**Background**
A maker of warehouse equipment needs a jacking mobile transport robot. It drives under a storage rack, lifts it off its legs and carries it to a picking station. Hand trucks do this work today, and the aisles are too tight for them to turn with a rack.

**Goals**
- Carry 600 kg. The load's centre may be 1.0 m above the floor, and 200 mm off the middle on the level or 125 mm on a ramp.
- Raise the rack's legs at least 25 mm off the floor, within 5 s.
- Turn on the spot under a raised rack while the rack keeps its heading; a quarter turn takes at most 5 s.
- Drive at 1.8 m/s empty and 1 m/s loaded.
- Work 8 hours on a charge, carrying for a fifth of the time and driving empty for three tenths.
- Last a million lifts.

**Constraints**
- Racks are 1,000 mm square on four 50 mm corner legs. Their underside is 300 mm above the floor, with a position code at its middle. The floor has codes too.
- Floors are indoor, dry, sealed concrete, with ramps of 5 % and sills of 5 mm.
- The docks charge a 51.2 V supply at 25 A through two sprung contacts, 44 mm apart and 119 mm above the floor. These reach 40 mm into the robot's tail.
- People walk in the aisles; ISO 3691-4 applies. Long travel is forwards; the robot reverses only into docks and out from under racks. A stop button must be within reach at each end.
- A person may lean with 200 N on the nose, above its sensors.
- Mass at most 200 kg, for the site's lifting gear.
- 300 robots a year. This is a middle-priced product: cost matters, but less than uptime.

## Design

**What the rack leaves for the robot**

The rack's underside gives 300 mm of height. I set the lowered deck at 276 mm and the stroke at 60 mm, so the deck rises to 336 mm and the legs clear the floor by 36 mm.

Turning under a raised rack is harder, because the legs still hang beside the robot. Their inner corners lie on a circle of 2 × √(450² + 450²) = 1,273 mm. Two driven wheels on one axle at the middle let the robot spin about its own centre. Its widest corner, on the rear bumper, sweeps 1,083 mm. An axle 300 mm behind the middle would free the centre for the lift, but the nose would then sweep about 1,610 mm and hit the legs.

**Keeping the driven wheels on the floor**

Two driven wheels and four castors on a rigid chassis would lose traction at the first sill. The chassis therefore rests on three pivots. A rocker on each side carries a drive wheel and a rear castor, and a beam across the nose carries two castors. Polyurethane blocks over the beam's ends take the roll. Each rocker swings 1.8° at 290 mm, so its wheel can move 9 mm against a 5 mm sill.

A coil spring presses each drive wheel down: 88 N/mm × 14 mm = 1,230 N, and 130 mm from the pivot that makes 160 N m. With a centred load each wheel then carries about 1.1 kN. At a friction of 0.6 the pair can push 1.3 kN. Starting up a ramp at 0.5 m/s² asks 776 kg × (9.81 × 0.07 + 0.5) = 920 N, with 2 % for rolling. Without the springs the wheels would carry about 640 N each, push 770 N, and slip.

The castors are bought twin-wheel units rated 400 kg rolling. With the load 200 mm ahead and the robot braking at 1 m/s², each front castor bears about 2.8 kN of its 3.9 kN.

**Wheel drives**

The ramp asks 776 × 9.81 × 0.07 × 0.1 m / 2 = 27 N m of each wheel, and 46 N m while speeding up. A 750 W servo with a 15:1 hub reducer gives 2.39 × 15 × 0.92 = 33 N m, and 95 N m for short peaks. At 3,000 rpm a 200 mm wheel runs 2.09 m/s. The reducer's own bearings carry the wheel, so no separate axle is needed. The tyre is rubber, moulded onto an aluminium hub.

**A lift with an empty middle**

One screw column at the centre would be the simplest lift, but both code cameras need that axis. Four screws round it would also work. With a 5 mm lead, however, they make 24 turns per cycle, or 24 million in a million lifts, on greased threads above a dusty floor.

I choose a linkage. A crank pulls a rod that swings the front rock shaft through 60°, and a tie rod makes the rear shaft follow. Four 60 mm levers push the lifting frame up through 95 mm links. Two 25 mm posts keep it upright. The links turn on 20 mm case-hardened pins in dry bushes.

Load, deck and frame weigh 648 kg, or 6.4 kN. On 60 mm levers and a 30 mm crank that asks about 190 N m, and 240 N m with friction. I estimate 310 N m with the load 150 mm off centre and about 335 N m at 200 mm, which draws on the reducer's peak rating for the 3 s of a lift. The 200:1 reducer is rated 330 N m with 500 N m peaks, and the drive is limited to 420 N m. The crank stops 11° short of one dead centre and 15° short of the other, where the load puts little torque on the brake.

**A turntable you can see through**

A load centre 200 mm out lies outside the ball track, whose radius is about 175 mm. A plain thrust bearing would lift on the far side, so I buy a four-point slewing ring with outside teeth. Its 300 mm bore leaves room for a fixed camera well. The camera doesn't turn, so no slip ring is needed.

A 600 kg rack 1 m square has 600 × 2 / 12 = 100 kg m². Speeding it up at 0.5 rad/s² takes 50 N m, and I allow as much again for friction. A 400 W servo, an 80:1 right-angle reducer and a 28-tooth pinion on 140 teeth are set to give 40 × 5 × 0.9 = 180 N m at 45°/s.

**Plates, pins and covers at 300 a year**

This volume doesn't pay for casting or large moulds. The chassis, rockers, beam and lifting frame are laser-cut S355 plates, welded together; bearing seats are finished after welding. Pivot, shaft and link pins are turned from 16MnCr5, hardened and ground.

The deck is 20 mm aluminium 6061, pocketed from below, because a steel one would weigh three times as much. The covers are 1.5 mm aluminium 5052, cut, rolled and welded. The hood over the scanner is 3 mm steel, since it takes the 200 N hand.

**Energy and stopping**

With all driving at 1 m/s the estimated mean draw is 133 W, so 8 hours need 1,064 Wh. A 51.2 V, 24 Ah pack holds 1,229 Wh, of which I count 1,100 as usable.

A safety scanner looks ahead, and pressure edges guard both ends. Behind, the edge is the only safety sensor, so a safety controller holds reversing to 0.1 m/s. Of the edge's 15 mm of give, switching takes 3, 50 ms of response 5 and braking 5.

**Cables, assembly and service**

Fixed cables lie in a floor tray and in a tray outside each wall, or are tied to stuck-on mounts. Those to the rockers and the lifting frame hang in loops. The front and rear covers are wired on the bench, and each ends in one plug.

The chassis is welded, bored and coated first. The low electrics and the lift drive follow. The linkage is built aside and lowered in, posts first. Then come running gear, slewing ring, upper electrics, covers and deck. Battery and fuses come out through a rear door; for most other work inside, the deck comes off first.

**Check against the brief**

- Height: met, 276 mm under 300.
- Leg clearance: met, 36 mm at the middle and about 32 mm at a leg when the body rolls half a degree, against 25 mm asked.
- Lift time: met, 3 s of the 5 s, at a mean 20 mm/s.
- Turning under the rack: met, 1,083 mm inside 1,273. A quarter turn takes about 3.6 s, under its 5 s.
- Speed: met, 2 m/s empty for 1.8, and 1.2 m/s raised for 1.
- Off-centre load: missed toward a front corner, otherwise to be tested. With the load 200 mm back, a 0.5 m/s² start leaves an estimated 270 N on each front castor. With it well to one side, the far rear castor lifts, so the speed allowed in bends has to be worked out. A load toward a front corner can put about 4.5 kN on that castor for a moment, above its rolling rating but below its 800 kg at rest. The front pair must be rated for that rolling with a fifth in hand, 4,500 × 1.2 / 9.81 = 550 kg each. A castor for that in 100 mm of height has still to be found, and may need wider wells.
- Ramps: climbing is met, 27 of 33 N m. Braking downhill is to be tested: with the load far ahead the tyres may hold only 0.9 m/s², so the scanner's fields allow 0.8 m from 1.2 m/s. That covers braking alone; for a response of 0.2 s I add 1.2 × 0.2 = 0.24 m, which makes 1.04 m. The response is to be measured.
- Sills: missed from rest. On a level floor the 9 mm of wheel travel is enough, but the robot must cross them rolling. From rest, two 75 mm front castors square against a 5 mm sill ask about 0.58 × 2.9 kN = 1.7 kN, more than the tyres' 1.3 kN. May a robot halted there back off at 0.1 m/s for a fresh run, with an attendant keeping the way clear? The raised rack reaches 500 − 487 = 13 mm past the rear edge and would strike a person first, so the buyer must say. At the crest of a ramp a sill asks an estimated 12 mm, and the rocker's polyurethane stop must give; to be tested. If it won't, the rocker's hole round it must grow for 2.4° of swing.
- Shift: missed at full speed. On paper it is 8.3 h with all driving at 1 m/s, but only about 7.6 h with the empty runs at 1.8 m/s. Carrying half the time cuts it to about 6 h. Eight hours at full speed need 24 × 8 / 7.6 = 25.3 Ah, or 28 Ah with a tenth in hand for the guesses in the draw. The doorway and the rear castors leave the case hardly any room to grow, so a pack maker must confirm that denser cells fit.
- A million lifts: to be tested. The shaft welds are the parts to watch, and the reducer's maker must confirm its life at 335 N m.
- Docking: met. The pads lie 21.5 mm behind the rear edge's face, within the contacts' 40 mm, and match them at 44 mm apart and 119 mm up.
- Codes: to be tested. The lower lens stands about 92 mm above the floor; the upper one is 116 mm below a waiting rack and 92 mm below a raised one. The camera's maker must confirm that its focus spans both.
- Leaning hand: met on paper. The hood's upright sees only 131 MPa of the 355 at which S355 yields, but its two M4 screws sit 4 mm behind the front edge of the bulkhead that holds them. If the hood tipped over that edge, each would take 200 × 133.5 / 4 / 2 = 3.3 kN. A steel ledge, welded to the bulkhead, therefore carries its foot 7.5 mm further forward, to where its bend begins. Each screw then takes 200 × 126 / 11.5 / 2 = 1.1 kN, of the 4 kN or so that a button-head M4 of class 8.8 bears.
- Mass: met. I plan for 160 kg; the parts add up to nearer 176 kg, still under 200.
- ISO 3691-4: to be assessed. There is a stop button at each end, but under a rack the rear one lies about 105 mm in from the rack's edge, so its reach is to be tested. The front one stands 13.5 mm ahead of the bumper, and the main switch's handle 13 mm, so a flat wall touches them first. Both must be set back far enough for the edge to switch before they are hit.
- Cost: not costed; prices for 300 a year have to be gathered.
- Uptime: not shown; service intervals and repair times have to be worked out.

The lift has no hand drive, so a robot that fails under a raised rack needs the rack lifted off it. Handling 600 kg that way can crush someone, so the lift needs a brake release and a hand crank, reached from the side. This is missed: the lift motor has no shaft end behind its encoder, and a servo drive on the left wall covers the way to it. Both have to be worked out.

The model that follows has neither the stronger front castors, nor the 28 Ah pack, nor the lift's hand drive, nor the set-back front controls. All four hold up its release, and so does the buyer's word on the sills.

design.py (build123d, millimetres) builds the pieces and their assembly, and ends with product, the parts list, where each made piece names the folder of its shop programs. Its other words: bodies: what moves as one, the first standing still; joins: how the copies of a body hold; joints: a tree, each at 0 in the pose drawn; stops: copies that meet at the end of a range; loops: pins that close a linkage; couples: gears, screws, belts and cables; rolls: how it runs on the floor; springs: their two ends; cables: drawn only; order: each copy with the way it comes from, and how far; show: about six seconds of the product at work; along: threaded on before the wire is fixed; bends: pressed aside as the other moves; carries: the load of its use; yearly: how many are made in a year; spec: the ratings, loads, sizes and flows of such a product; drives: what moves each axis; tools: tool points with their payload. Part 1 of 5:

FILE: design.py
"""Jacking transport robot for 600 kg: two driven wheels, a linkage lift and a turntable. The nose points to -y, the robot's left is +x."""

import math
import re
from functools import cache

from build123d import *


# ---- Covers
HALF_W, HALF_L, CORNER = 313, 463, 105
SKIN = 1.5  # sheet thickness and inner bend radius
EDGE_BREAK = 0.3  # chamfer on the cut edges of covers and base plate, made before coating and left undrawn
SKIRT_Z, NOSE_Z, TAIL_Z, HUMP_Z = 23, 181, 195, 245
SEAM_Y = 143.5  # front and rear covers end here
HUMP_Y, HUMP_R = 368, 25
HUMP_SEAM_Y = HUMP_Y - HUMP_R - 5
HATCH_X, HATCH_GAP, HATCH_CORNER_X, HATCH_CORNER_Y = 227, 3.5, 179, -45  # opening for the lift guard; no finger enters the gap
COLLAR_R = HATCH_X + SKIN  # the step wall bows out round the lift guard
PANEL_X, PANEL_Y, ARCH_R, ARCH_DEEP = 323, SEAM_Y - 1, 110, 22
LINER_R = ARCH_R + 4  # the liner stands back from the arch's edge, and clears the tyre when the rocker squeezes its buffer
PANEL_FOOT_X, PANEL_SCREW_Y, DRIVER_HOLE = 303, 126, 9  # the lower screws are driven from above, through holes in the top
HOOD_X, HOOD_Z, HOOD_LIP = 68, 244, 17
HOOD_Y, HOOD_T, HOOD_SCREW_X, HOOD_LEDGE_X = -333, 3, 45, 60  # the ledge under the hood's foot ends at HOOD_LEDGE_X
SCANNER_SLOT_X, SCANNER_SLOT_Y, NOTCH_X, NOTCH_Z = 64, -333, 48, 143
LENS_X, LENS_Y, LENS_Z, LENS_H, LENS_T = 207, 310, 48, 27, 4
LENS_LAP = 6
BUMPER_H, BUMPER_T, BUMPER_FRONT_Y, BUMPER_REAR_Y = 24, 12, 145, 165
BUMPER_SCREW_X, BUMPER_SCREW_Y, BUMPER_SCREW_Z = 160, 215, 37
BUMPER_LEAD = (-125, 40)
BUMPER_TAIL_T, BUMPER_RAIL = 24, 7  # the rear edge alone guards the way back, so it is deeper on the tail: 15 of it give
DOOR_W, DOOR_H, DOOR_Z, DOOR_SCREWS = 350, 142, 119, (336, 100)  # battery door
DOORWAY_W, DOORWAY_H = 318, 136

# ---- Fittings on the covers
BUTTON_HOLE = 22.3  # IEC 60947-5-1
SWITCH_X, UPPER_ROW_Z, LOWER_ROW_Z = -184, 142, 91
BUTTONS = [(x, z) for z in (UPPER_ROW_Z, LOWER_ROW_Z) for x in (-124, -88)]
DISPLAY_X, DISPLAY_Z, DISPLAY_W, DISPLAY_H = 134, 113, 140, 106
DISPLAY_BODY, DISPLAY_SCREWS = (122, 88), (104, 98)
DEPTH_W, DEPTH_H, DEPTH_Z = 98, 30, 77
SOCKET_Y, SOCKET_Z = -327, 133
ANTENNA_L, ANTENNA_H, ANTENNA_T, ANTENNA_Z, ANTENNA_PITCH = 156, 24, 10, 225, 126
REAR_FITTING_X, REAR_FITTING_Z = 191, 150
CHARGE_FIELD, CHARGE_PITCH = (88, 36), 104  # the charge block stands behind the door, and its pads look through it
HUMP_BUTTON_X, HUMP_BUTTON_Z = 245, 220  # rear stop button and brake release, well inside the safety edge

# ---- Deck
DECK_Z, DECK_T, PAD_T = 251, 20, 5
DECK_R, DECK_W, DECK_CORNER, PAD_INSET = 430, 600, 45, 1.5
DECK_CIRCLE, PAD_SMALL_HOLE, PAD_LARGE_HOLE = 380, 21, 30
RECESS_W, RECESS_L, RECESS_Y = 106, 66, -351
RING_D, RING_BORE = 230, 126
RING_T, RING_LEDGE_D, RING_CIRCLE = 12, 190, 208
POCKET_R0, POCKET_R1, POCKET_PITCH, POCKET_RIB, POCKET_DEEP, POCKET_CORNER = 226, 414, 28, 14, 15, 12  # under the deck
SIDE_POCKETS, HUB_POCKETS = (POCKET_R0, 284, 32), (126, 168, 45)  # inner and outer radius, and pitch
SPACER_T, SPACER_W, DECK_DOWEL_DEEP, RING_THREAD, DECK_EDGE = 10, 30, 12, 7, 1
SPACER_DOWEL_HOLE = 8.5  # the dowels set the deck on the slewing ring, and only pass through the spacer

# ---- Drive wheels
WHEEL_D, WHEEL_W, WHEEL_X, HUB_D, HUB_BORE, WHEEL_CIRCLE, CAP_D = 200, 50, 270, 168, 110, 132, 78
AXLE_Z = WHEEL_D / 2
HUB_HOLLOW_D, HUB_WEB, HUB_SINK = 150, 14, 5.5
DRIVE_RATIO, DRIVE_SPIGOT, DRIVE_CIRCLE, DRIVE_NECK = 15, 112, 130, 21

# ---- Chassis
BASE_Z, BASE_T, BASE_INSET = 25, 4, 3
BED = BASE_Z + BASE_T
WALL_X, WALL_T, WALL_END_Y, WALL_TOP, REAR_BULKHEAD_TOP = 228, 8, 258, 195, 178  # behind WALL_END_Y a wall is only the horn for its rocker
PLATE_T, BEAM_T = 15, 20  # rockers, levers and links; and the beam
TAB_L, TAB_H, TAB_PLAY = 40, 3.5, 0.2
WALL_TABS, BULKHEAD_TABS, RAIL_TAB_Y = (-200, 190), (-80, 80), 360
MOUNT_TAB_Y, MOUNT_TAB_L = -295, 16
TONGUE_X, TONGUE_W = 60, 40  # the skirts rest on these
COVER_SCREW_X = WALL_X + WALL_T / 2
EDGE_THREAD = 10  # depth of the threads in the edges of plates
FRONT_SCREW_Z, REAR_SCREW_YS = 234, (165, 240)
MOUNT_X, MOUNT_T, MOUNT_END_Y, MOUNT_TOP, RIB_Z = -136, 10, -170.5, 165, 46
# A stay takes the connecting rod's pull from the mount to the wall, and leaves 50 MPa in the front bulkhead.
STAY_FOOT, STAY_L = 28, 88  # its lengths on the mount and on the wall
RAIL_X, RAIL_T, RAIL_Z = 100, 10, 56

# ---- Suspension. The chassis rests on two rockers and a beam. A spring presses each drive wheel down with 160 N m on its rocker,
# and a polyurethane block over each end of the beam takes the roll, so that the robot stands on all four corners.
# 600 kg may stand 220 mm off centre, and 150 on a 5 % slope; their centre is taken 1.1 m high. Standing back, they leave 160 N on each
# front castor in a ramp. Standing aside, they roll the body half a degree, and the far drive wheel keeps 585 N. Centred, they bear 2.7 m/s2.
# The safe stop asks a friction of 0.43 with the load 150 ahead, 0.48 with 220 ahead and 0.51 with 150 aside, where the tyres give 0.6.
# A front castor then bears 3 kN, and for a moment 4.5 if the load stands 220 toward its corner.
CASTOR_X, CASTOR_Y, CASTOR_H, CASTOR_D, CASTOR_TRAIL, CASTOR_HOLES, CASTOR_WELL = 215, 360, 100, 75, 20, (74, 46), 144
REAR_CASTOR_X, REAR_CASTOR_Y = 225, 375
CASTOR_PLATE_T, CASTOR_TREAD, PAD_W, PAD_L, CASTOR_PAD_T = 7, 30, 100, 76, 10  # castors and their pads
SWING_GAP = 8  # between a chassis plate and the arm that swings on it
ROCKER_X = WALL_X + WALL_T + SWING_GAP
PIVOT_Y, PIVOT_Z, BEAM_Y, BEAM_Z = 290, 115, -337.5, 105
BULKHEAD_Y = BEAM_Y + BEAM_T / 2 + SWING_GAP + WALL_T
ROCKER_SWING, BEAM_SWING = 1.8, 2  # a drive wheel rises and falls 9 mm in its arch
ROCKER_STOP_ARM, BUFFER_D, STOP_PIN_D, STOP_PIN_L = 190, 26, 16, WALL_T + SWING_GAP + PLATE_T
# Each arm turns on two bushes in a welded boss. A castor that meets a 10 mm sill twists it with 290 N m: 21 MPa on the bushes, 135 in the pin.
PIVOT_D, PIVOT_BUSH_WALL, PIVOT_BUSH_L, BOSS_D, BOSS_SPIGOT, BOSS_L = 30, 2, 26, 50, 46, 55
PIVOT_FLANGE_D, PIVOT_FLANGE_T, PIVOT_CIRCLE = 84, SWING_GAP - PIVOT_BUSH_WALL, 62
CASTOR_ROOF = 130  # the chassis plates bridge the front castors here
# A rocker's spring has 88 N/mm and presses with 1230 N; with the wheel right up, 1590 N and 640 MPa.
SPRING_X, SPRING_Y, SPRING_D, SPRING_WIRE, SPRING_COILS, SPRING_FREE, SPRING_FITTED = 285, 160, 40, 6.5, 5.5, 78, 64
SEAT_Z, SEAT_T, SEAT_W, SEAT_SINK, SEAT_HOLE = 82, 10, 46, 2, 22  # the spring stands on this lug of the rocker
ANCHOR_Z, ANCHOR_T, ANCHOR_THREAD = 62, 20, 26  # its screw pulls on this rib of the chassis
SPRING_TUBE_D, SPRING_TUBE_WALL, SPRING_CAP_T, SPRING_SPIGOT = 16, 2.5, 5, 6
SPRING_Z = SEAT_Z + SEAT_T - SEAT_SINK
SPRING_TUBE_L = SPRING_Z + SPRING_FITTED - SPRING_SPIGOT - ANCHOR_Z
# A sill that is met with the load 150 ahead asks half as much again of pin and bushes, and puts 130 MPa in the beam's necks.
BEAM_LOW, BEAM_TOP, BEAM_NECK_X, BEAM_NECK_R, BEAM_STOP_X = 72, 146, 150, 30, 172  # the corner at BEAM_STOP_X meets the stop
BLOCK_X, BLOCK_W, BLOCK_T, BLOCK_H, BLOCK_SQUEEZE = 227, 50, 15, 18, 0.3  # 1600 N/mm each, 1400 N m for a degree of roll
BEAM_STOP_Z, BEAM_STOP_T, BEAM_STOP_REACH = 152, 10, SWING_GAP + BEAM_T

# ---- Pins and bushes
PIN_D, POST_D, BUSH_WALL, BUSH_L, RUN, PRESS, END_PLAY = 20, 25, 1.5, 15, 0.04, 0.035, 0.1
EYE_T, EYE_FACE_D = 14, 32  # eyes are spot-faced to this thickness, whatever the plate measures
OVERSIZE = 0.06  # of a composite bush before it is pressed into its H7 seat
FLANGE_D, FLANGE_T, FLANGE_CIRCLE = 58, 5.5, 44
PIN_HEAD_D, PIN_HEAD_T, STUB_L = 28, 2, 26
LINK_PLAY, SHAFT_PLAY, DOWEL_SEAT = 0.5, 1, 7.97  # end play on each side, for welded levers and walls; press seat of an 8 m6 dowel
CLIP_T, CLIP_SLOT, CLIP_GROOVE, CLIP_EDGE, SHIM_T = {20: 1.2, 30: 1.5}, {20: 1.3, 30: 1.6}, {20: 19, 30: 28.6}, 2.5, 1  # DIN 471 and DIN 988
BALL_D, BALL_W, BALL_RING_D, BALL_RING_W = 29, 16, 35, 12  # spherical plain bearing GE 20, ISO 12240-1
BALL_SEAT, BALL_SHOULDER, BALL_SHOULDER_D = 34.98, 3, 31  # its seat is 35 M7, and ends at a shoulder
BALL_GROOVE_D, BALL_GROOVE_W, BALL_CLIP_T, BALL_CLIP_W = 37, 1.6, 1.5, 3.4  # groove to DIN 472, for a circlip whose lugs clear the ball
LEAD_IN, RELIEF = 0.5, 1  # chamfers, and the radius of the grooves at ground shoulders

# ---- Lift. 600 kg ask 7.3 kN of the connecting rod and 193 N m of the crank; 240 with friction, and 310 if they stand 150 mm off centre.
STROKE, LEVER, LINK, CRANK, CON_ROD, LIFT_RATIO = 60, 60, 95, 30, 150, 200  # the links' upper eyes clear the frame by 5, and the lugs' welds by 3
# The tie rod bends the rear shaft. Its lever's weld has 38 MPa with a centred load, 73 with it 150 back and 88 with 220, and so lasts
# 1.5 million of the worst lifts; the waist, which has no weld, has 150.
SHAFT_D, SHAFT_BORE, SHAFT_END_D, SHAFT_WAIST_D, SHAFT_BLEND = 48, 20, 36, 38, 50  # thick tube; the waist passes the turntable's reducer
SHAFT_Z, FRONT_SHAFT_Y, REAR_SHAFT_Y, WELD_LAND = 115, -90, 190, 8
CRADLE_W, CRADLE_DROP, CRADLE_PLAY = 24, 33, 0.8  # the shafts lie in cradles until their pins lift them clear
SHAFT_L, SHAFT_BORE_DEEP = 2 * (WALL_X - BUSH_WALL - SHAFT_PLAY), 22
LEVER_X, TIE_X, CRANK_X = 100, -40, MOUNT_X - MOUNT_T - 8
EYE_R, LEVER_HUB_R, LINK_W, LINK_EYE_R, ROD_EYE_R = 20, 31, 22, 19, 23
CON_ROD_T, FORK_GAP = 20, 25  # two levers hold the connecting rod between them
CRANK_Y, CRANK_Z, CRANK_D, CRANK_T, CRANK_CIRCLE, CRANK_PILOT = -236.5, 95, 96, 20, 63, 20
CRANK_COLLAR_D, CRANK_COLLAR_H, CRANK_THREAD = 24, 3.5, 16  # under the crank's pin, and in its end
LIFT_PILOT, LIFT_HOLES = 110, 102
LIFT_PILOT_PLAY, SEAM_FREE = 0.2, 80  # the pilot's bore is cut before welding; no seam comes nearer to its axis than SEAM_FREE
FRAME_Z, FRAME_T, FRAME_STOCK, FRAME_BORE = 205, 10, 1, 250  # between the machined seats, which lie FRAME_STOCK deep in a 12 mm plate
FRAME_UNDER, FRAME_TOP = FRAME_Z - FRAME_STOCK, FRAME_Z + FRAME_T + FRAME_STOCK
LUG_REACH, LUG_W, LUG_TAB = 56, 44, 20  # the lugs stand LUG_REACH ahead of their shafts
POST_X, POST_Y, POST_SPIGOT, GUIDE_Z, GUIDE_D = 200, 105, 16, 125, 38
GUIDE_LUG_ZS, GUIDE_LUG_W, STOP_PAD_T, DISC_D, DISC_T = (142, 172), 54, 5, 44, 4
GUIDE_H = FRAME_Z - STOP_PAD_T - GUIDE_Z
POST_L = GUIDE_H + 2 * STOP_PAD_T + STROKE
LEVER_SWING = math.degrees(math.asin(STROKE / 2 / LEVER))
LEVER_REACH = LEVER * math.cos(math.radians(LEVER_SWING))
LOW_PIN_Z = SHAFT_Z - STROKE / 2
LUG_PIN_Z = LOW_PIN_Z + math.sqrt(LINK**2 - (LUG_REACH - LEVER_REACH) ** 2)
SHAFT_YS = (FRONT_SHAFT_Y, REAR_SHAFT_Y)
DRIVE_PIN = (FRONT_SHAFT_Y + STROKE / 2, SHAFT_Z - LEVER_REACH)
CRANK_SPAN = math.dist(DRIVE_PIN, (CRANK_Y, CRANK_Z))
CRANK_ANGLE = math.atan2(DRIVE_PIN[1] - CRANK_Z, DRIVE_PIN[0] - CRANK_Y) - math.acos((CRANK**2 + CRANK_SPAN**2 - CON_ROD**2) / (2 * CRANK * CRANK_SPAN))

# ---- Turntable
MODULE, RING_TEETH, PINION_TEETH, BACKLASH, TURN_RATIO = 3, 140, 28, 0.15, 80
PINION_Y = MODULE * (RING_TEETH + PINION_TEETH) / 2
RACE_Z, RACE_BORE, RACE_D, RACE_CIRCLE, RACE_H, RACE_STEP = FRAME_Z + FRAME_T, 300, 350, 322, 23, 3
PINION_BORE, KEY_W, KEY_L, KEY_SHAFT, KEY_HUB = 22, 6, 22, 3.5, 2.8  # DIN 6885; 66 MPa at the rated torque and 110 at the peak
TURN_REDUCER_D, TURN_REDUCER_L, TURN_PILOT, TURN_CIRCLE, TURN_INPUT_X, TURN_INPUT_Z = 80, 103, 50, 70, 66, -68
# The lift guard rides on the frame, round the gears, and fills the hatch over the whole stroke.
GUARD_R, GUARD_CORNER_R, GUARD_CORNER_Y, GUARD_NOSE_R, GUARD_SEAM = HATCH_X - HATCH_GAP - SKIN, 25, 120, 55, 0.4  # inside
SPACER_BOLT_L, GUARD_POSTS = 28, [(-57, 228), (57, 228), (-211, 72), (211, 72)]
GUARD_Z, GUARD_TOP = HUMP_Z - STROKE - 1, FRAME_TOP + SPACER_BOLT_L
GROMMET_HOLE, GROMMET_X = 20, 44
TRAY_T, TRAY_W, TRAY_D, TRAY_SCREW_Y, WELL_D, WELL_Z, WELL_H, HOME_Y = 3, 144, 292, 136, 121, 146, 124, 84

# ---- Servo motors: flange, pilot, bolt circle, screw, shaft, shaft length, stator, brake and encoder lengths
BIG_SERVO = (80, 70, 90, 6, 19, 35, 100, 35, 23)  # 750 W
SMALL_SERVO = (60, 50, 70, 5, 14, 30, 80, 30, 20)  # 400 W
SERVO_FLANGE_T = 10

# ---- Electrics: middle on the base plate, and the pitch of the two screws
FOOT_T = 3
FUSE = (0, 395, 170)  # behind the battery door, under the pack: the fuses are dead when they can be reached
CONVERTER, CHOPPER, PRECHARGE = (-155, 208, 110), (-165, 153, 100), (175, 150, 62)
CONTACTOR, CHARGE_RELAY = (130, 215, 60), (200, 205, 60)
SAFETY, GYRO, COMPUTER = (0, 165, 110), (0, -128, 52), (0, -390, 206)
SPEAKER_AT, SPEAKER_PITCH = (150, -105), 53
AMP_Y, AMP_Z, LIFT_AMP_AT, TURN_AMP_AT, AMP_PITCH = -195, 95, (-165, 109), (-150, 160), 108  # servo drives
BRACKET_T = 3
SENSOR_WEB_Y, SCANNER_Z, SCANNER_Y, SCANNER_SCREWS, SENSOR_SCREW_X = -436, 145, -408, (114, 50), 40
SENSOR_FOOT_X, SENSOR_FOOT_Y = 57, -452  # beside the depth camera, where a driver reaches
CAMERA_PITCH, CAMERA_Z, CAMERA_WEB_Y, CAMERA_FOOT_Y = 36, 130, 42, 60  # both lenses are 92 mm from their codes
LIMIT_X, LIMIT_FOOT_X, LIMIT_PITCH = 160, 142, 30
LIMIT_ZS = [FRAME_Z - POST_L - DISC_T / 2 + lift for lift in (0, STROKE)]
SENSING_GAP = 1  # set by the switch nuts
SHELF_X, SHELF_W, SHELF_Z, SHELF_L, SHELF_T, SHELF_SCREW_Z, SHELF_PITCH = 100, 170, 142, 124, 2, 166, 65  # board tray
BOARD_W, BOARD_L, BOARD_T, BOARD_SCREWS, BOARD_Y, STANDOFF_H = 140, 86, 1.6, (130, 76), -240, 8
BATTERY_W, BATTERY_Y, BATTERY_L, BATTERY_Z, BATTERY_H, LIP_T, LIP_L = 310, 294, 152, 52, 130, 4, 14
GROOVE_FLARE, GROOVE_LEAD = 6, 30  # the pack finds its rails from anywhere in the doorway
CLAMP_Y = BATTERY_Y + BATTERY_L + LIP_L / 2
DRAWER_W, DRAWER_H, DRAWER_Z, DRAWER_PITCH, DRAWER_DEEP = 64, 26, 75, 80, 12  # the battery's drawer connector
POLES, POLE_D, POLE_DEEP = [(-20, 0), (20, 0)], 6, 12  # its power pins
DRAWER_L = BATTERY_Y - WALL_END_Y + DRAWER_DEEP
CLIP_BAND, CLIP_REACH = 1.2, 8  # P-clips: the band, and from the cable's skin to the screw
MOTOR_CLIP_X, ENCODER_CLIP_X, FRAME_CLIPS = 155, 95, [(62, 186), (75, 166)]
SIDE_TRAY_Y, SIDE_TRAY_Z, SIDE_TRAY_L, SIDE_TRAY_W, SIDE_TRAY_PITCH = 56, 224, 380, 32, 362  # cable trays outside the walls
FLOOR_TRAY, FLOOR_TRAY_L, FLOOR_TRAY_W, FLOOR_TRAY_H, TIE_PITCH = (57, 5, 220), 300, 40, 24, 60  # and along the floor
COVER_PLUG_Y, COVER_PLUG_Z, COVER_PLUG_PITCH, COVER_SOCKET_H = 110, 185, 50, 18  # behind the right side panel

# ---- Threads: pitch and clearance hole (ISO 273)
PITCH = {3: 0.5, 4: 0.7, 5: 0.8, 6: 1, 8: 1.25, 10: 1.5, 12: 1.75}
CLEAR = {3: 3.4, 4: 4.5, 5: 5.5, 6: 6.6, 8: 9, 10: 11}
CLINCH_HOLE, STANDOFF_HOLE = 5.4, 4.2

SIDES = (-1, 1)
UP = (Align.CENTER, Align.CENTER, Align.MIN)
DOWN = (Align.CENTER, Align.CENTER, Align.MAX)


def ring_of(circle, count, start=0, about=(0, 0)):
    """Points spaced evenly on a bolt circle."""
    turns = [math.radians(start + 360 * k / count) for k in range(count)]
    return [(about[0] + circle / 2 * math.cos(a), about[1] + circle / 2 * math.sin(a)) for a in turns]


def grid_of(w, h, about=(0, 0)):
    """The corners of a rectangle, or the ends of a line if one size is 0."""
    return sorted({(about[0] + i * w / 2, about[1] + j * h / 2) for i in SIDES for j in SIDES})


def mirrored(half):
    """A symmetric outline from its right half."""
    return [*half, *[(-x, y) for x, y in reversed(half)]]


DECK_SCREWS, DECK_EYES, DECK_DOWELS = ring_of(DECK_CIRCLE, 8, 22.5), ring_of(DECK_CIRCLE, 4), ring_of(DECK_CIRCLE, 2, 45)
RACE_SCREWS, RACE_DOWELS = ring_of(RACE_CIRCLE, 8, 22.5), ring_of(RACE_CIRCLE, 2)
RING_SCREWS, WHEEL_SCREWS, DRIVE_SCREWS = ring_of(RING_CIRCLE, 4, 45), ring_of(WHEEL_CIRCLE, 8), ring_of(DRIVE_CIRCLE, 4, 45)
FLANGE_SCREWS, PIVOT_SCREWS, CRANK_SCREWS = ring_of(FLANGE_CIRCLE, 4, 45), ring_of(PIVOT_CIRCLE, 4, 45), ring_of(CRANK_CIRCLE, 6)[1:]
TURN_SCREWS, JACK_SCREWS = ring_of(TURN_CIRCLE, 4, 45), ring_of(WHEEL_CIRCLE, 2, 22.5)
FLOOR_UNITS = {"Converter": CONVERTER, "Contactor": CONTACTOR, "Charge relay": CHARGE_RELAY, "Fuse block": FUSE,
               "Precharge unit": PRECHARGE, "Brake chopper": CHOPPER, "Safety controller": SAFETY, "Inertial unit": GYRO, "Floor tray": FLOOR_TRAY,
               "Computer": COMPUTER}
LENGTHWISE = (CHARGE_RELAY, SAFETY, FLOOR_TRAY)
UNIT_SCREWS = [p for x, y, pitch in FLOOR_UNITS.values() for p in (grid_of(0, pitch, (x, y)) if (x, y, pitch) in LENGTHWISE else grid_of(pitch, 0, (x, y)))]
BRACKET_SCREWS = [*grid_of(2 * SENSOR_FOOT_X, 0, (0, SENSOR_FOOT_Y)), *grid_of(CAMERA_PITCH, 0, (0, CAMERA_FOOT_Y)),
                  *grid_of(0, LIMIT_PITCH, (LIMIT_FOOT_X, POST_Y))]
SPEAKER_SCREWS = grid_of(SPEAKER_PITCH, SPEAKER_PITCH, SPEAKER_AT)
MOTOR_CLIPS, ENCODER_CLIPS = (grid_of(2 * (x + d / 2 + CLIP_REACH), 0) for x, d in ((MOTOR_CLIP_X, 10), (ENCODER_CLIP_X, 5)))
FRAME_PLAN = mirrored([(112, -184), (140, -160), (186, -60), (186, 30), (POST_X + 19, 56),
                       (POST_X + 19, POST_Y + 20), (135, 168), (82, 190), (70, 240), (45, 280), (18, 302)])
CASTOR_SPOTS = [*grid_of(2 * REAR_CASTOR_X, 0, (0, REAR_CASTOR_Y)), *grid_of(2 * CASTOR_X, 0, (0, -CASTOR_Y))]
POSTS = grid_of(2 * POST_X, 0, (0, POST_Y))


# ==== Features and sketches that several pieces share
def holes(plane, points, d, depth=60):
    """Drills into the piece being built, against the plane's normal."""
    with Locations(*[plane.location * Pos(*p) for p in points]):
        Cylinder(d / 2, depth, align=DOWN, mode=Mode.SUBTRACT)


def tapped(plane, points, d, depth):
    """Blind threads; the core drill goes three pitches deeper."""
    holes(plane, points, d, depth)
    holes(plane, points, d - PITCH[d], depth + 3 * PITCH[d])


def cones(plane, points, d, deep):
    with Locations(*[plane.location * Pos(*p) for p in points]):
        Cone(d / 2 - deep, d / 2, deep, align=DOWN, mode=Mode.SUBTRACT)


def countersunk(plane, points, d):
    """Seats for ISO 10642 heads."""
    holes(plane, points, CLEAR[d])
    cones(plane, points, 2.24 * d, (2.24 * d - CLEAR[d]) / 2)


def seats(t, points, d, both=False):
    """H7 bores through a plate of thickness t, with a lead-in on top or on both faces."""
    holes(top(t), points, d)
    cones(top(t), points, d + 2 * LEAD_IN, LEAD_IN)
    if both:
        cones(UNDER, [(x, -y) for x, y in points], d + 2 * LEAD_IN, LEAD_IN)


def eyes(points, both=False):
    """Spot faces on the underside of a plate's eyes, measured from its top. both: with a lead-in there too."""
    under = [(x, -y) for x, y in points]
    holes(UNDER, under, EYE_FACE_D, PLATE_T - EYE_T)
    if both:
        cones(UNDER.offset(EYE_T - PLATE_T), under, PIN_D + 2 * LEAD_IN, LEAD_IN)


def top(z):
    return Plane.XY.offset(z)


UNDER = Plane((0, 0, 0), (1, 0, 0), (0, 0, -1))
NOSE = Plane.XZ.offset(HALF_L)
TAIL = Plane((0, HALF_L, 0), (-1, 0, 0), (0, 1, 0))
HUMP_BACK = Plane((0, HUMP_Y, 0), (-1, 0, 0), (0, 1, 0))
LEFT = Plane.YZ.offset(HALF_W)
RIGHT = Plane((-HALF_W, 0, 0), (0, -1, 0), (-1, 0, 0))


def outline(points, radius=0, plane=Plane.XY):
    """A closed outline through the points, with round corners."""
    with BuildSketch(plane) as sketch:
        with BuildLine():
            FilletPolyline(*points, radius=radius, close=True) if radius else Polyline(*points, close=True)
        make_face()
    return sketch.sketch


def window(x0, x1, y0, y1, radius=0, plane=Plane.XY):
    with BuildSketch(plane) as sketch:
        with Locations(((x0 + x1) / 2, (y0 + y1) / 2)):
            RectangleRounded(x1 - x0, y1 - y0, radius) if radius else Rectangle(x1 - x0, y1 - y0)
    return sketch.sketch


def bent(points, t, radius=None, plane=Plane.XY):
    """The section of a sheet whose middle runs through the points; inner radius t unless one is given for each bend."""
    with BuildSketch(plane) as sketch:
        with BuildLine():
            FilletPolyline(*points, radius=[r + t / 2 for r in radius] if radius else 1.5 * t)
        trace(line_width=t)
    return sketch.sketch


def band(out, inside, limits, z):
    """The strip between two offsets of the body's plan, within limits (x0, x1, y0, y1); all of the plan if inside is None."""
    with BuildSketch(top(z)) as sketch:
        RectangleRounded(2 * (HALF_W + out), 2 * (HALF_L + out), CORNER + out)
        if inside is not None:
            RectangleRounded(2 * (HALF_W + inside), 2 * (HALF_L + inside), CORNER + inside, mode=Mode.SUBTRACT)
        add(window(*limits), mode=Mode.INTERSECT)
    return sketch.sketch


def guard_plan(out, z=0):
    """The plan of the lift guard, so far outside its inner face: round at the front, and drawn in to the pinion at the rear."""
    r, corner, nose = GUARD_R + out, Vector(GUARD_R - GUARD_CORNER_R, GUARD_CORNER_Y), Vector(0, PINION_Y)
    span = nose - corner
    lean = math.atan2(-span.X, span.Y) - math.asin((GUARD_NOSE_R - GUARD_CORNER_R) / span.length)
    rim = lambda centre, radius, a: centre + Vector(math.cos(a), math.sin(a)) * (radius + out)
    with BuildSketch(top(z)) as plan:
        with BuildLine() as half:
            side = Line((r, 0), (r, GUARD_CORNER_Y))
            bend = RadiusArc(side @ 1, rim(corner, GUARD_CORNER_R, lean), -GUARD_CORNER_R - out)
            flank = Line(bend @ 1, rim(nose, GUARD_NOSE_R, lean))
            mirror(half.edges(), Plane.YZ)
            ThreePointArc(flank @ 1, (0, PINION_Y + GUARD_NOSE_R + out), rim(nose, GUARD_NOSE_R, math.pi - lean))
            ThreePointArc((-r, 0), (0, -r), (r, 0))
        make_face()
    return plan.sketch


def turned(profile):
    """Revolves a profile of (radius, z) points into the piece being built."""
    revolve(outline(profile, plane=Plane.XZ), Axis.Z)


def gear_outline(teeth, backlash, z=0):
    """Involute teeth of 20 degrees, the first on +x."""
    pitch_r = MODULE * teeth / 2
    base_r, root_r, tip_r = pitch_r * math.cos(math.radians(20)), pitch_r - 1.25 * MODULE, pitch_r + MODULE
    involute = lambda r: math.tan(a := math.acos(base_r / r)) - a
    half = lambda r: (math.pi * MODULE / 2 - backlash) / (2 * pitch_r) + involute(pitch_r) - involute(max(r, base_r))
    point = lambda r, a: Vector(r * math.cos(a), r * math.sin(a), z)
    edges, step = [], 2 * math.pi / teeth
    for k in range(teeth):
        rise, fall = ([point(r, k * step + s * half(r)) for r in (root_r, pitch_r, tip_r)] for s in SIDES)
        edges += [Edge.make_three_point_arc(*rise), Edge.make_line(rise[2], fall[2]), Edge.make_three_point_arc(*fall[::-1])]
        edges.append(Edge.make_line(fall[0], point(root_r, (k + 1) * step - half(root_r))))
    return Face(Wire(edges))


# ==== Covers
FAR = 600
FRONT_HALF, REAR_HALF = (-FAR, FAR, -FAR, -SEAM_Y), (-FAR, FAR, SEAM_Y, FAR)


def bumper_screws(end):
    """Faces of the skirt at one end of the robot (-1 the nose), each with the points of the bumper's screws."""
    return [(TAIL if end > 0 else NOSE, grid_of(2 * BUMPER_SCREW_X, 0, (0, BUMPER_SCREW_Z))), (LEFT, [(end * BUMPER_SCREW_Y, BUMPER_SCREW_Z)]),
            (RIGHT, [(-end * BUMPER_SCREW_Y, BUMPER_SCREW_Z)])]


def skirt_openings(end):
    """Light windows, bumper screws, and notches for the base plate's tongues."""
    face = TAIL if end > 0 else NOSE
    for side in SIDES:
        xs, ys = sorted((side * (LENS_X + LENS_LAP), side * FAR)), sorted((end * (LENS_Y + LENS_LAP), end * FAR))
        extrude(window(*xs, *ys, plane=top(LENS_Z + LENS_LAP)), LENS_H - 2 * LENS_LAP, mode=Mode.SUBTRACT)
        extrude(window(side * TONGUE_X - TONGUE_W / 2 - 1, side * TONGUE_X + TONGUE_W / 2 + 1, 0, BED, plane=face), -5, mode=Mode.SUBTRACT)
    for plane, points in bumper_screws(end):
        holes(plane, points, CLEAR[4], 5)
    holes(face, [BUMPER_LEAD], 8, 5)


def make_front_skirt():
    with BuildPart() as skirt:
        extrude(band(0, -SKIN, FRONT_HALF, SKIRT_Z), NOSE_Z - SKIN - SKIRT_Z)
        skirt_openings(-1)
        with BuildSketch(NOSE):
            add(window(-NOTCH_X, NOTCH_X, NOTCH_Z, HUMP_Z, 2))
            with Locations((0, DEPTH_Z)):
                RectangleRounded(DEPTH_W + 3, DEPTH_H + 3, 3)
            with Locations((DISPLAY_X, DISPLAY_Z)):
                RectangleRounded(DISPLAY_BODY[0] + 1, DISPLAY_BODY[1] + 1, 1)
        extrude(amount=-5, mode=Mode.SUBTRACT)
        holes(NOSE, [*BUTTONS, (SWITCH_X, UPPER_ROW_Z), (SWITCH_X, LOWER_ROW_Z)], BUTTON_HOLE, 5)
        holes(NOSE, grid_of(*DISPLAY_SCREWS, (DISPLAY_X, DISPLAY_Z)), CLEAR[3], 5)
        holes(RIGHT, [(-SOCKET_Y, SOCKET_Z)], BUTTON_HOLE, 5)
    return skirt.part


def step_line(inset):
    """Corners of the step wall's plan, so far behind its front face. The collar leaves the wall at 45 degrees."""
    y, apex = SEAM_Y + SKIN - inset, (COLLAR_R - inset) * math.sqrt(2)
    return [(-HALF_W, -y), (y - apex, -y), (0, -apex), (apex - y, -y), (HALF_W, -y)]


def make_step_wall():
    with BuildPart() as wall:
        extrude(bent(step_line(SKIN / 2), SKIN, (SKIN, COLLAR_R - SKIN, SKIN), top(NOSE_Z)), HUMP_Z - NOSE_Z, dir=(0, 0, 1))
        holes(STEP_FACE, FRONT_COVER_SCREWS, CLEAR[4], 5)
    return wall.part


def make_front_top():
    with BuildPart() as lid:
        extrude(band(0, None, FRONT_HALF, NOSE_Z - SKIN), SKIN)
        with BuildSketch(top(NOSE_Z)):
            with BuildLine():
                FilletPolyline(*step_line(SKIN)[1:4], radius=COLLAR_R - SKIN)
                Line(step_line(SKIN)[1], step_line(SKIN)[3])
            make_face()
            add(window(-SCANNER_SLOT_X, SCANNER_SLOT_X, -FAR, SCANNER_SLOT_Y, 3))
        extrude(amount=SKIN, both=True, mode=Mode.SUBTRACT)
        holes(top(NOSE_Z), HOOD_SCREWS, CLEAR[4])
    return lid.part


def make_hatch_corner():
    """Closes the hatch between step wall, side panel and lift guard."""
    with BuildPart() as corner:
        with BuildSketch():
            add(window(HATCH_CORNER_X, HATCH_X - 0.5, -SEAM_Y, HATCH_CORNER_Y))
            Circle(HATCH_X, mode=Mode.SUBTRACT)
        extrude(amount=SKIN)
    return corner.part


STEP_FACE = Plane.XZ.offset(SEAM_Y + SKIN)
FRONT_COVER_SCREWS = grid_of(2 * COVER_SCREW_X, 0, (0, FRONT_SCREW_Z))
HOOD_SCREWS = grid_of(2 * HOOD_SCREW_X, 0, (0, BULKHEAD_Y - WALL_T / 2))
REAR_COVER_SCREWS = [(side * COVER_SCREW_X, y) for side in SIDES for y in REAR_SCREW_YS]
DOOR_HOLES = grid_of(*DOOR_SCREWS, (0, DOOR_Z))


def make_rear_skirt():
    with BuildPart() as skirt:
        extrude(band(0, -SKIN, REAR_HALF, SKIRT_Z), TAIL_Z - SKIN - SKIRT_Z)
        extrude(band(0, -SKIN, (-FAR, FAR, SEAM_Y, HUMP_SEAM_Y), SKIRT_Z), HUMP_Z - SKIN - SKIRT_Z)
        skirt_openings(1)
        with BuildSketch(TAIL):  # battery doorway
            with Locations((0, DOOR_Z)):
                RectangleRounded(DOORWAY_W, DOORWAY_H, 2)
        extrude(amount=-5, mode=Mode.SUBTRACT)
        holes(TAIL, DOOR_HOLES, CLINCH_HOLE, 5)
        holes(TAIL, grid_of(2 * REAR_FITTING_X, 0, (0, REAR_FITTING_Z)), BUTTON_HOLE, 5)  # charging socket and infrared sensor
    return skirt.part


def make_rear_top():
    with BuildPart() as lid:
        extrude(band(0, None, (-FAR, FAR, HUMP_SEAM_Y, FAR), TAIL_Z - SKIN), SKIN)
    return lid.part


def make_hump_wall():
    x, y = HALF_W - SKIN / 2, HUMP_Y - SKIN / 2
    with BuildPart() as wall:
        extrude(bent(mirrored([(x, HUMP_SEAM_Y), (x, y)]), SKIN, [HUMP_R - SKIN] * 2, top(TAIL_Z)), HUMP_Z - SKIN - TAIL_Z, dir=(0, 0, 1))
        holes(HUMP_BACK, grid_of(2 * HUMP_BUTTON_X, 0, (0, HUMP_BUTTON_Z)), BUTTON_HOLE, 5)
    return wall.part


def make_hump_lid():
    with BuildPart() as lid:
        with BuildSketch(top(HUMP_Z - SKIN)) as plan:
            add(window(-HALF_W, HALF_W, SEAM_Y, HUMP_Y))
            fillet(plan.vertices().group_by(Axis.Y)[-1], HUMP_R)
            add(guard_plan(SKIN + HATCH_GAP), mode=Mode.SUBTRACT)
        extrude(amount=SKIN)
        holes(top(HUMP_Z), REAR_COVER_SCREWS, CLEAR[4])
    return lid.part


def arch(radius, x):
    with BuildSketch(Plane.YZ.offset(x)) as sketch:
        SlotCenterToCenter(2 * AXLE_Z, 2 * radius, rotation=90)
    return sketch.sketch


PANEL_TOP_SCREWS, PANEL_FOOT_SCREWS = (grid_of(0, 2 * PANEL_SCREW_Y, (x, 0)) for x in (COVER_SCREW_X, PANEL_FOOT_X))
ANTENNA_SCREWS = grid_of(ANTENNA_PITCH, 0, (0, ANTENNA_Z))


def make_side_panel():
    x, high, low, flat = PANEL_X - SKIN / 2, HUMP_Z - SKIN / 2, BASE_Z - SKIN / 2, PANEL_Y - 2 * SKIN
    with BuildPart() as panel:
        extrude(bent([(HATCH_X, high), (x, high), (x, low), (PANEL_FOOT_X - 8, low)], SKIN, plane=Plane.XZ), flat, both=True)
        extrude(window(HATCH_X, PANEL_X - 2 * SKIN, -PANEL_Y, PANEL_Y, plane=top(HUMP_Z)), -SKIN)
        edge = PANEL_Y - SKIN / 2
        returns = [(HALF_W - 1, -edge), (x, -edge), (x, edge), (HALF_W - 1, edge)]
        extrude(bent(returns, SKIN, plane=top(BASE_Z + SKIN)), HUMP_Z - BASE_Z - 3 * SKIN, dir=(0, 0, 1))
        extrude(arch(ARCH_R, PANEL_X), -40, mode=Mode.SUBTRACT)
        holes(top(HUMP_Z), PANEL_TOP_SCREWS, CLEAR[4], 5)
        holes(top(HUMP_Z), PANEL_FOOT_SCREWS, DRIVER_HOLE, 5)
        holes(top(BASE_Z), PANEL_FOOT_SCREWS, CLINCH_HOLE, 5)
        holes(Plane.YZ.offset(PANEL_X), ANTENNA_SCREWS, CLINCH_HOLE, 5)
        holes(Plane.YZ.offset(PANEL_X), [(0, ANTENNA_Z)], 12, 5)  # antenna lead
    return panel.part


def make_arch_liner():
    with BuildPart() as liner:
        extrude(arch(LINER_R + SKIN, PANEL_X - SKIN), -ARCH_DEEP)
        extrude(arch(LINER_R, PANEL_X), -40, mode=Mode.SUBTRACT)
        split(bisect_by=top(BED + 1))
    return liner.part


def make_scanner_hood():
    t = HOOD_T
    high, low, x = HOOD_Z - t / 2, HOOD_Z - HOOD_LIP, HOOD_X - t / 2
    front, foot = -HALF_L + t / 2, NOSE_Z + t / 2
    with BuildPart() as hood:
        run = [(front, low), (front, high), (HOOD_Y + t / 2, high), (HOOD_Y + t / 2, foot), (HOOD_Y + 27, foot)]
        extrude(bent(run, t, plane=Plane.YZ), HOOD_X - 2 * t, both=True)
        extrude(bent(mirrored([(x, low), (x, high)]), t, plane=Plane.XZ.offset(HALF_L - 2 * t)), HALF_L + HOOD_Y - 4 * t, dir=(0, 1, 0))
        holes(top(NOSE_Z + t), HOOD_SCREWS, CLEAR[4], 5)
    return hood.part


def make_battery_door():
    with BuildPart() as door:
        with BuildSketch():
            RectangleRounded(DOOR_W, DOOR_H, 4)
            RectangleRounded(CHARGE_FIELD[0] + 1, CHARGE_FIELD[1] + 1, 4, mode=Mode.SUBTRACT)  # for the charging pads
        extrude(amount=SKIN)
        holes(top(SKIN), grid_of(*DOOR_SCREWS) + grid_of(CHARGE_PITCH, 0), CLEAR[4])
    return door.part


def make_corner_lens():
    """Drawn about its own mid-height: turned over, it fits the other hand."""
    limits = (LENS_X, FAR, LENS_Y, FAR)
    with BuildPart() as lens:
        extrude(band(LENS_T, 0, limits, 0), LENS_H / 2, both=True)
        for side in SIDES:  # two lines that break up the light
            extrude(band(LENS_T + 1, LENS_T - 0.3, limits, side * LENS_H / 6), 0.4, both=True, mode=Mode.SUBTRACT)
    return lens.part


# ==== Deck
def deck_outline(inset):
    with BuildSketch() as plan:
        Circle(DECK_R - inset)
        Rectangle(DECK_W - 2 * inset, 2 * DECK_R, mode=Mode.INTERSECT)
        fillet([v for v in plan.vertices() if abs(v.Y) > 1 and abs(v.X) > 1], DECK_CORNER - inset)
    return plan.sketch


POCKETS = {  # each size of pocket, and the angles at which it stands; solid spokes are left toward the corners
    (POCKET_R0, POCKET_R1, POCKET_PITCH): [end + k * POCKET_PITCH for end in (90, 270) for k in (-1, 0, 1)],
    SIDE_POCKETS: [side + k * SIDE_POCKETS[2] / 2 for side in (0, 180) for k in SIDES],
    HUB_POCKETS: list(range(0, 360, HUB_POCKETS[2])),
}


def deck_pocket(inner, outer, pitch, inset=0):
    """One lightening pocket, on +x."""
    half, rib = math.radians(pitch / 2), POCKET_RIB / 2 + inset
    apex = rib / math.sin(half)
    with BuildSketch() as pocket:
        Circle(outer - inset)
        Circle(inner + inset, mode=Mode.SUBTRACT)
        add(outline([(apex, 0), (apex + FAR, -FAR * math.tan(half)), (apex + FAR, FAR * math.tan(half))]), mode=Mode.INTERSECT)
        if inset < POCKET_CORNER:
            fillet([v for v in pocket.vertices() if abs(v.Y) > 1], POCKET_CORNER - inset)
    return pocket.sketch


def make_deck():
    with BuildPart() as deck:
        extrude(deck_outline(0), DECK_T)
        chamfer(deck.edges().group_by(Axis.Z)[-1], DECK_EDGE)
        holes(top(DECK_T), [(0, 0)], RING_LEDGE_D)
        for sizes, turns in POCKETS.items():
            for turn in turns:
                extrude(deck_pocket(*sizes).rotate(Axis.Z, turn), POCKET_DEEP, dir=(0, 0, 1), mode=Mode.SUBTRACT)
        chamfer(deck.edges().group_by(Axis.Z)[0], DECK_EDGE)  # a hand grips the deck from below
        holes(top(DECK_T), [(0, 0)], RING_D, RING_T)
        holes(top(DECK_T), RING_SCREWS, CLEAR[4])
        countersunk(top(DECK_T), DECK_SCREWS, 8)
        holes(top(DECK_T), DECK_EYES, 12)  # M12 for lifting eyes and rack cones
        holes(UNDER, [(x, -y) for x, y in DECK_DOWELS], 8, DECK_DOWEL_DEEP)
    return deck.part


def make_deck_pad():
    with BuildPart() as pad:
        extrude(deck_outline(PAD_INSET), PAD_T)
        extrude(window(-RECESS_W / 2, RECESS_W / 2, RECESS_Y - RECESS_L / 2, RECESS_Y + RECESS_L / 2, 3), PAD_T, mode=Mode.SUBTRACT)
        holes(top(PAD_T), [(0, 0)], RING_D + 2)
        holes(top(PAD_T), DECK_SCREWS, PAD_SMALL_HOLE)
        holes(top(PAD_T), DECK_EYES, PAD_LARGE_HOLE)
    return pad.part


def centre_ring_profile():
    r, bore, c = RING_D / 2 - 0.1, RING_BORE / 2, LEAD_IN
    return [(bore, c), (bore + c, 0), (r - c, 0), (r, c), (r, RING_T - c), (r - c, RING_T), (bore + c, RING_T), (bore, RING_T - c)]


RING_THREADS = [*RING_SCREWS, (0, -HOME_Y)]  # four to the deck, one for the home target


def make_centre_ring():
    with BuildPart() as ring:
        turned(centre_ring_profile())
        tapped(UNDER, RING_THREADS, 4, RING_THREAD)
    return ring.part


def make_deck_spacer():
    with BuildPart() as spacer:
        Cylinder((DECK_CIRCLE + SPACER_W) / 2, SPACER_T, align=UP)
        holes(top(SPACER_T), [(0, 0)], DECK_CIRCLE - SPACER_W)
        holes(top(SPACER_T), DECK_SCREWS, CLEAR[8])
        holes(top(SPACER_T), DECK_DOWELS, SPACER_DOWEL_HOLE)
    return spacer.part


# ==== Drive wheels
def hub_profile():
    r, bore, hollow, web = HUB_D / 2, HUB_BORE / 2, HUB_HOLLOW_D / 2, WHEEL_W - HUB_WEB
    return [(hollow + 1, 0), (r, 0), (r, WHEEL_W), (bore + 3, WHEEL_W), (bore, WHEEL_W - 3), (bore, web + 1), (bore + 1, web), (hollow, web), (hollow, 1)]


def make_wheel_hub():
    with BuildPart() as hub:
        turned(hub_profile())
        holes(top(WHEEL_W), WHEEL_SCREWS, CLEAR[5], HUB_WEB)
        holes(top(WHEEL_W), WHEEL_SCREWS, 10, HUB_SINK)
        holes(top(WHEEL_W), JACK_SCREWS, 6, HUB_WEB)  # M6, to jack the wheel off its seat
    return hub.part


def make_tyre():
    with BuildPart() as tyre:
        Cylinder(WHEEL_D / 2, WHEEL_W, align=UP)
        fillet(tyre.edges().filter_by(GeomType.CIRCLE), 4)
        holes(top(WHEEL_W), [(0, 0)], HUB_D)
    return tyre.part


# ==== Chassis. Upright plates are drawn with the robot's z as their y.
def tabs(middles, length=TAB_L):
    """Tabs under an upright plate, which locate it in the base plate for welding."""
    for u in middles:
        add(window(u - length / 2, u + length / 2, BED - TAB_H, BED))


def edge_plane(height, t):
    """The top edge of an upright plate; points on it are (along the plate, 0)."""
    return Plane((0, height, t / 2), (1, 0, 0), (0, 1, 0))


BASE_THREADS = UNIT_SCREWS + BRACKET_SCREWS + SPEAKER_SCREWS + MOTOR_CLIPS + ENCODER_CLIPS

def make_base_plate():
    long, thin = TAB_L + TAB_PLAY, WALL_T + TAB_PLAY
    with BuildPart() as base:
        with BuildSketch():
            RectangleRounded(2 * (HALF_W - BASE_INSET), 2 * (HALF_L - BASE_INSET), CORNER - BASE_INSET)
            with GridLocations(2 * TONGUE_X, 0, 2, 1):
                Rectangle(TONGUE_W, 2 * HALF_L - 1)
            for side in SIDES:  # wheel bays
                add(window(*sorted((side * (ROCKER_X - 2), side * FAR)), -ARCH_R, ARCH_R, 6), mode=Mode.SUBTRACT)
            with Locations(*CASTOR_SPOTS):
                Circle(CASTOR_WELL / 2, mode=Mode.SUBTRACT)
            Circle(35, mode=Mode.SUBTRACT)  # the lower camera's view
            with Locations(*POSTS):  # for the driver, under the trigger discs
                Circle(5.5, mode=Mode.SUBTRACT)
            with Locations(SPEAKER_AT, *ring_of(32, 6, about=SPEAKER_AT)):
                Circle(5, mode=Mode.SUBTRACT)
            with Locations(*[(side * COVER_SCREW_X, y) for side in SIDES for y in WALL_TABS]):
                Rectangle(thin, long, mode=Mode.SUBTRACT)
            with Locations(*[(x, y - WALL_T / 2) for x in BULKHEAD_TABS for y in (BULKHEAD_Y, WALL_END_Y)]):
                Rectangle(long, thin, mode=Mode.SUBTRACT)
            with Locations(*[(x, MOUNT_END_Y + PLATE_T / 2) for x in BULKHEAD_TABS]):
                Rectangle(long, PLATE_T + TAB_PLAY, mode=Mode.SUBTRACT)
            with Locations((MOUNT_X - MOUNT_T / 2, MOUNT_TAB_Y)):
                Rectangle(MOUNT_T + TAB_PLAY, MOUNT_TAB_L + TAB_PLAY, mode=Mode.SUBTRACT)
            with Locations(*grid_of(2 * RAIL_X, 0, (0, RAIL_TAB_Y))):
                Rectangle(RAIL_T + TAB_PLAY, long, mode=Mode.SUBTRACT)
        extrude(amount=BASE_T)
        holes(top(BASE_T), BASE_THREADS, 4)
        holes(top(BASE_T), grid_of(2 * PANEL_FOOT_X, 2 * PANEL_SCREW_Y), CLEAR[4])
    return base.part


STUB_AXES, PIVOT_AXIS = [(y, SHAFT_Z) for y in SHAFT_YS], (PIVOT_Y, PIVOT_Z)
WALL_THREADS = [*grid_of(AMP_PITCH, 0, (AMP_Y, AMP_Z)), *grid_of(0, AMP_PITCH, LIFT_AMP_AT), *grid_of(SIDE_TRAY_PITCH, 0, (SIDE_TRAY_Y, SIDE_TRAY_Z)),
                *[p for end in SIDES for p in grid_of(COVER_PLUG_PITCH, 0, (end * COVER_PLUG_Y, COVER_PLUG_Z))]]
WALL_EDGE_THREADS = [
    (edge_plane(HUMP_Z - SKIN, WALL_T), [(y, 0) for y in (-PANEL_SCREW_Y, PANEL_SCREW_Y, *REAR_SCREW_YS)]),
    (Plane((-SEAM_Y, 0, WALL_T / 2), (0, 1, 0), (-1, 0, 0)), [(FRONT_SCREW_Z, 0)]),
]
BULKHEAD_EDGE_THREADS = (edge_plane(NOSE_Z - SKIN, WALL_T), grid_of(2 * HOOD_SCREW_X, 0))
RAIL_EDGE_THREADS = (edge_plane(RAIL_Z, RAIL_T), [(CLAMP_Y, 0)])


def make_side_wall():
    nose, hump, front, tip = NOSE_Z - SKIN, HUMP_Z - SKIN, BULKHEAD_Y - WALL_T, PIVOT_Y + PIVOT_FLANGE_D / 2
    horn = [(298, BED), (298, 56), (tip, 92), (tip, 138), (305, 162), (WALL_END_Y, REAR_BULKHEAD_TOP)]  # undercut for the rear castor
    edge = [(-276, BED), *horn, (WALL_END_Y, hump), (114, hump), (90, WALL_TOP), (-90, WALL_TOP), (-114, hump), (-SEAM_Y, hump),
            (-SEAM_Y, nose), (front, nose), (front, CASTOR_ROOF), (BULKHEAD_Y, CASTOR_ROOF - WALL_T), (-276, 80)]
    with BuildPart() as wall:
        with BuildSketch():
            add(outline(edge))
            tabs(WALL_TABS)
            add(window(-50, 50, 46, 162, 8), mode=Mode.SUBTRACT)  # the drive motor swings in here
            add(window(152, 228, 168, 222, 12), mode=Mode.SUBTRACT)
            add(window(-236, -154, 70, 120, 12), mode=Mode.SUBTRACT)  # gives the driver a way to the crank's pin
            add(window(-142, -92, 0, 74, 10), mode=Mode.SUBTRACT)  # for the wheel motor's cables
            add(window(-300, -262, 142, 166, 10), mode=Mode.SUBTRACT)
            with Locations(*[(POST_Y, z + WALL_T / 2) for z in GUIDE_LUG_ZS]):
                Rectangle(LUG_TAB + TAB_PLAY, WALL_T + TAB_PLAY, mode=Mode.SUBTRACT)
        extrude(amount=WALL_T)
        seats(WALL_T, [*STUB_AXES, PIVOT_AXIS], PIN_D, both=True)
        holes(top(WALL_T), [p for axis in STUB_AXES for p in ring_of(FLANGE_CIRCLE, 4, 45, axis)], 5)
        holes(top(WALL_T), ring_of(PIVOT_CIRCLE, 4, 45, PIVOT_AXIS), 8)
        holes(top(WALL_T), [(PIVOT_Y - ROCKER_STOP_ARM, PIVOT_Z)], STOP_PIN_D + TAB_PLAY)
        holes(top(WALL_T), WALL_THREADS, 4)
        for plane, points in WALL_EDGE_THREADS:
            tapped(plane, points, 4, EDGE_THREAD)
    return wall.part


def make_shaft_cradle():
    with BuildPart() as cradle:
        with BuildSketch():
            add(window(-CRADLE_W / 2, CRADLE_W / 2, -CRADLE_DROP, -SHAFT_END_D / 3))
            Circle(SHAFT_END_D / 2 + CRADLE_PLAY, mode=Mode.SUBTRACT)
        extrude(amount=WALL_T)
    return cradle.part


SHELF_SCREWS = [(SHELF_X + k * SHELF_PITCH, SHELF_SCREW_Z) for k in (-1, 0, 1)]


def make_front_bulkhead():
    nose, foot = NOSE_Z - SKIN, MOUNT_T - MOUNT_X
    with BuildPart() as wall:
        with BuildSketch() as plan:
            add(outline(mirrored([(foot, BED), (foot, CASTOR_ROOF), (WALL_X, CASTOR_ROOF), (WALL_X, nose)])))
            fillet([v for v in plan.vertices() if math.dist((abs(v.X), v.Y), (foot, CASTOR_ROOF)) < 1], 20)
            tabs(BULKHEAD_TABS)
            add(window(-74, -38, 145, 163, 8), mode=Mode.SUBTRACT)  # for the scanner's cable; the windows keep away from the lift mount
            for side in SIDES:
                add(window(*sorted((side * 48, side * 98)), 38, 100, 10), mode=Mode.SUBTRACT)
        extrude(amount=WALL_T)
        seats(WALL_T, [(0, BEAM_Z)], PIN_D)
        holes(top(WALL_T), ring_of(PIVOT_CIRCLE, 4, 45, (0, BEAM_Z)), 8)
        holes(top(WALL_T), SHELF_SCREWS, 5)
        tapped(*BULKHEAD_EDGE_THREADS, 4, EDGE_THREAD)
    return wall.part


def make_hood_ledge():
    """Carries the hood's foot forward to its bend, so that a hand on the hood pulls less on the screws. Flush with the top of the front bulkhead."""
    with BuildPart() as ledge:
        extrude(window(-HOOD_LEDGE_X, HOOD_LEDGE_X, HOOD_Y + 2 * HOOD_T, BULKHEAD_Y - WALL_T), WALL_T)
    return ledge.part


REAR_THREADS = grid_of(AMP_PITCH, 0, TURN_AMP_AT) + grid_of(DRAWER_PITCH, 0, (0, DRAWER_Z))


def make_rear_bulkhead():
    with BuildPart() as wall:
        with BuildSketch():
            add(outline([(-WALL_X, BED), (WALL_X, BED), (WALL_X, 160), (220, 160), (200, 98), (-50, 98), (-85, REAR_BULKHEAD_TOP), (-WALL_X, REAR_BULKHEAD_TOP)]))  # low under the turn motor
            tabs(BULKHEAD_TABS)
            for x in (-165, 165):
                add(window(x - 42, x + 42, 46, 80, 12), mode=Mode.SUBTRACT)
            add(window(-28, 28, DRAWER_Z - 11, DRAWER_Z + 11, 6), mode=Mode.SUBTRACT)  # for the battery's leads
            add(window(-90, 90, 33, 54, 5), mode=Mode.SUBTRACT)  # for the fuses' leads
            add(window(-190, -110, 94, 162, 12), mode=Mode.SUBTRACT)
        extrude(amount=WALL_T)
        holes(top(WALL_T), REAR_THREADS, 4)
    return wall.part


LIFT_SCREWS = grid_of(LIFT_HOLES, LIFT_HOLES)
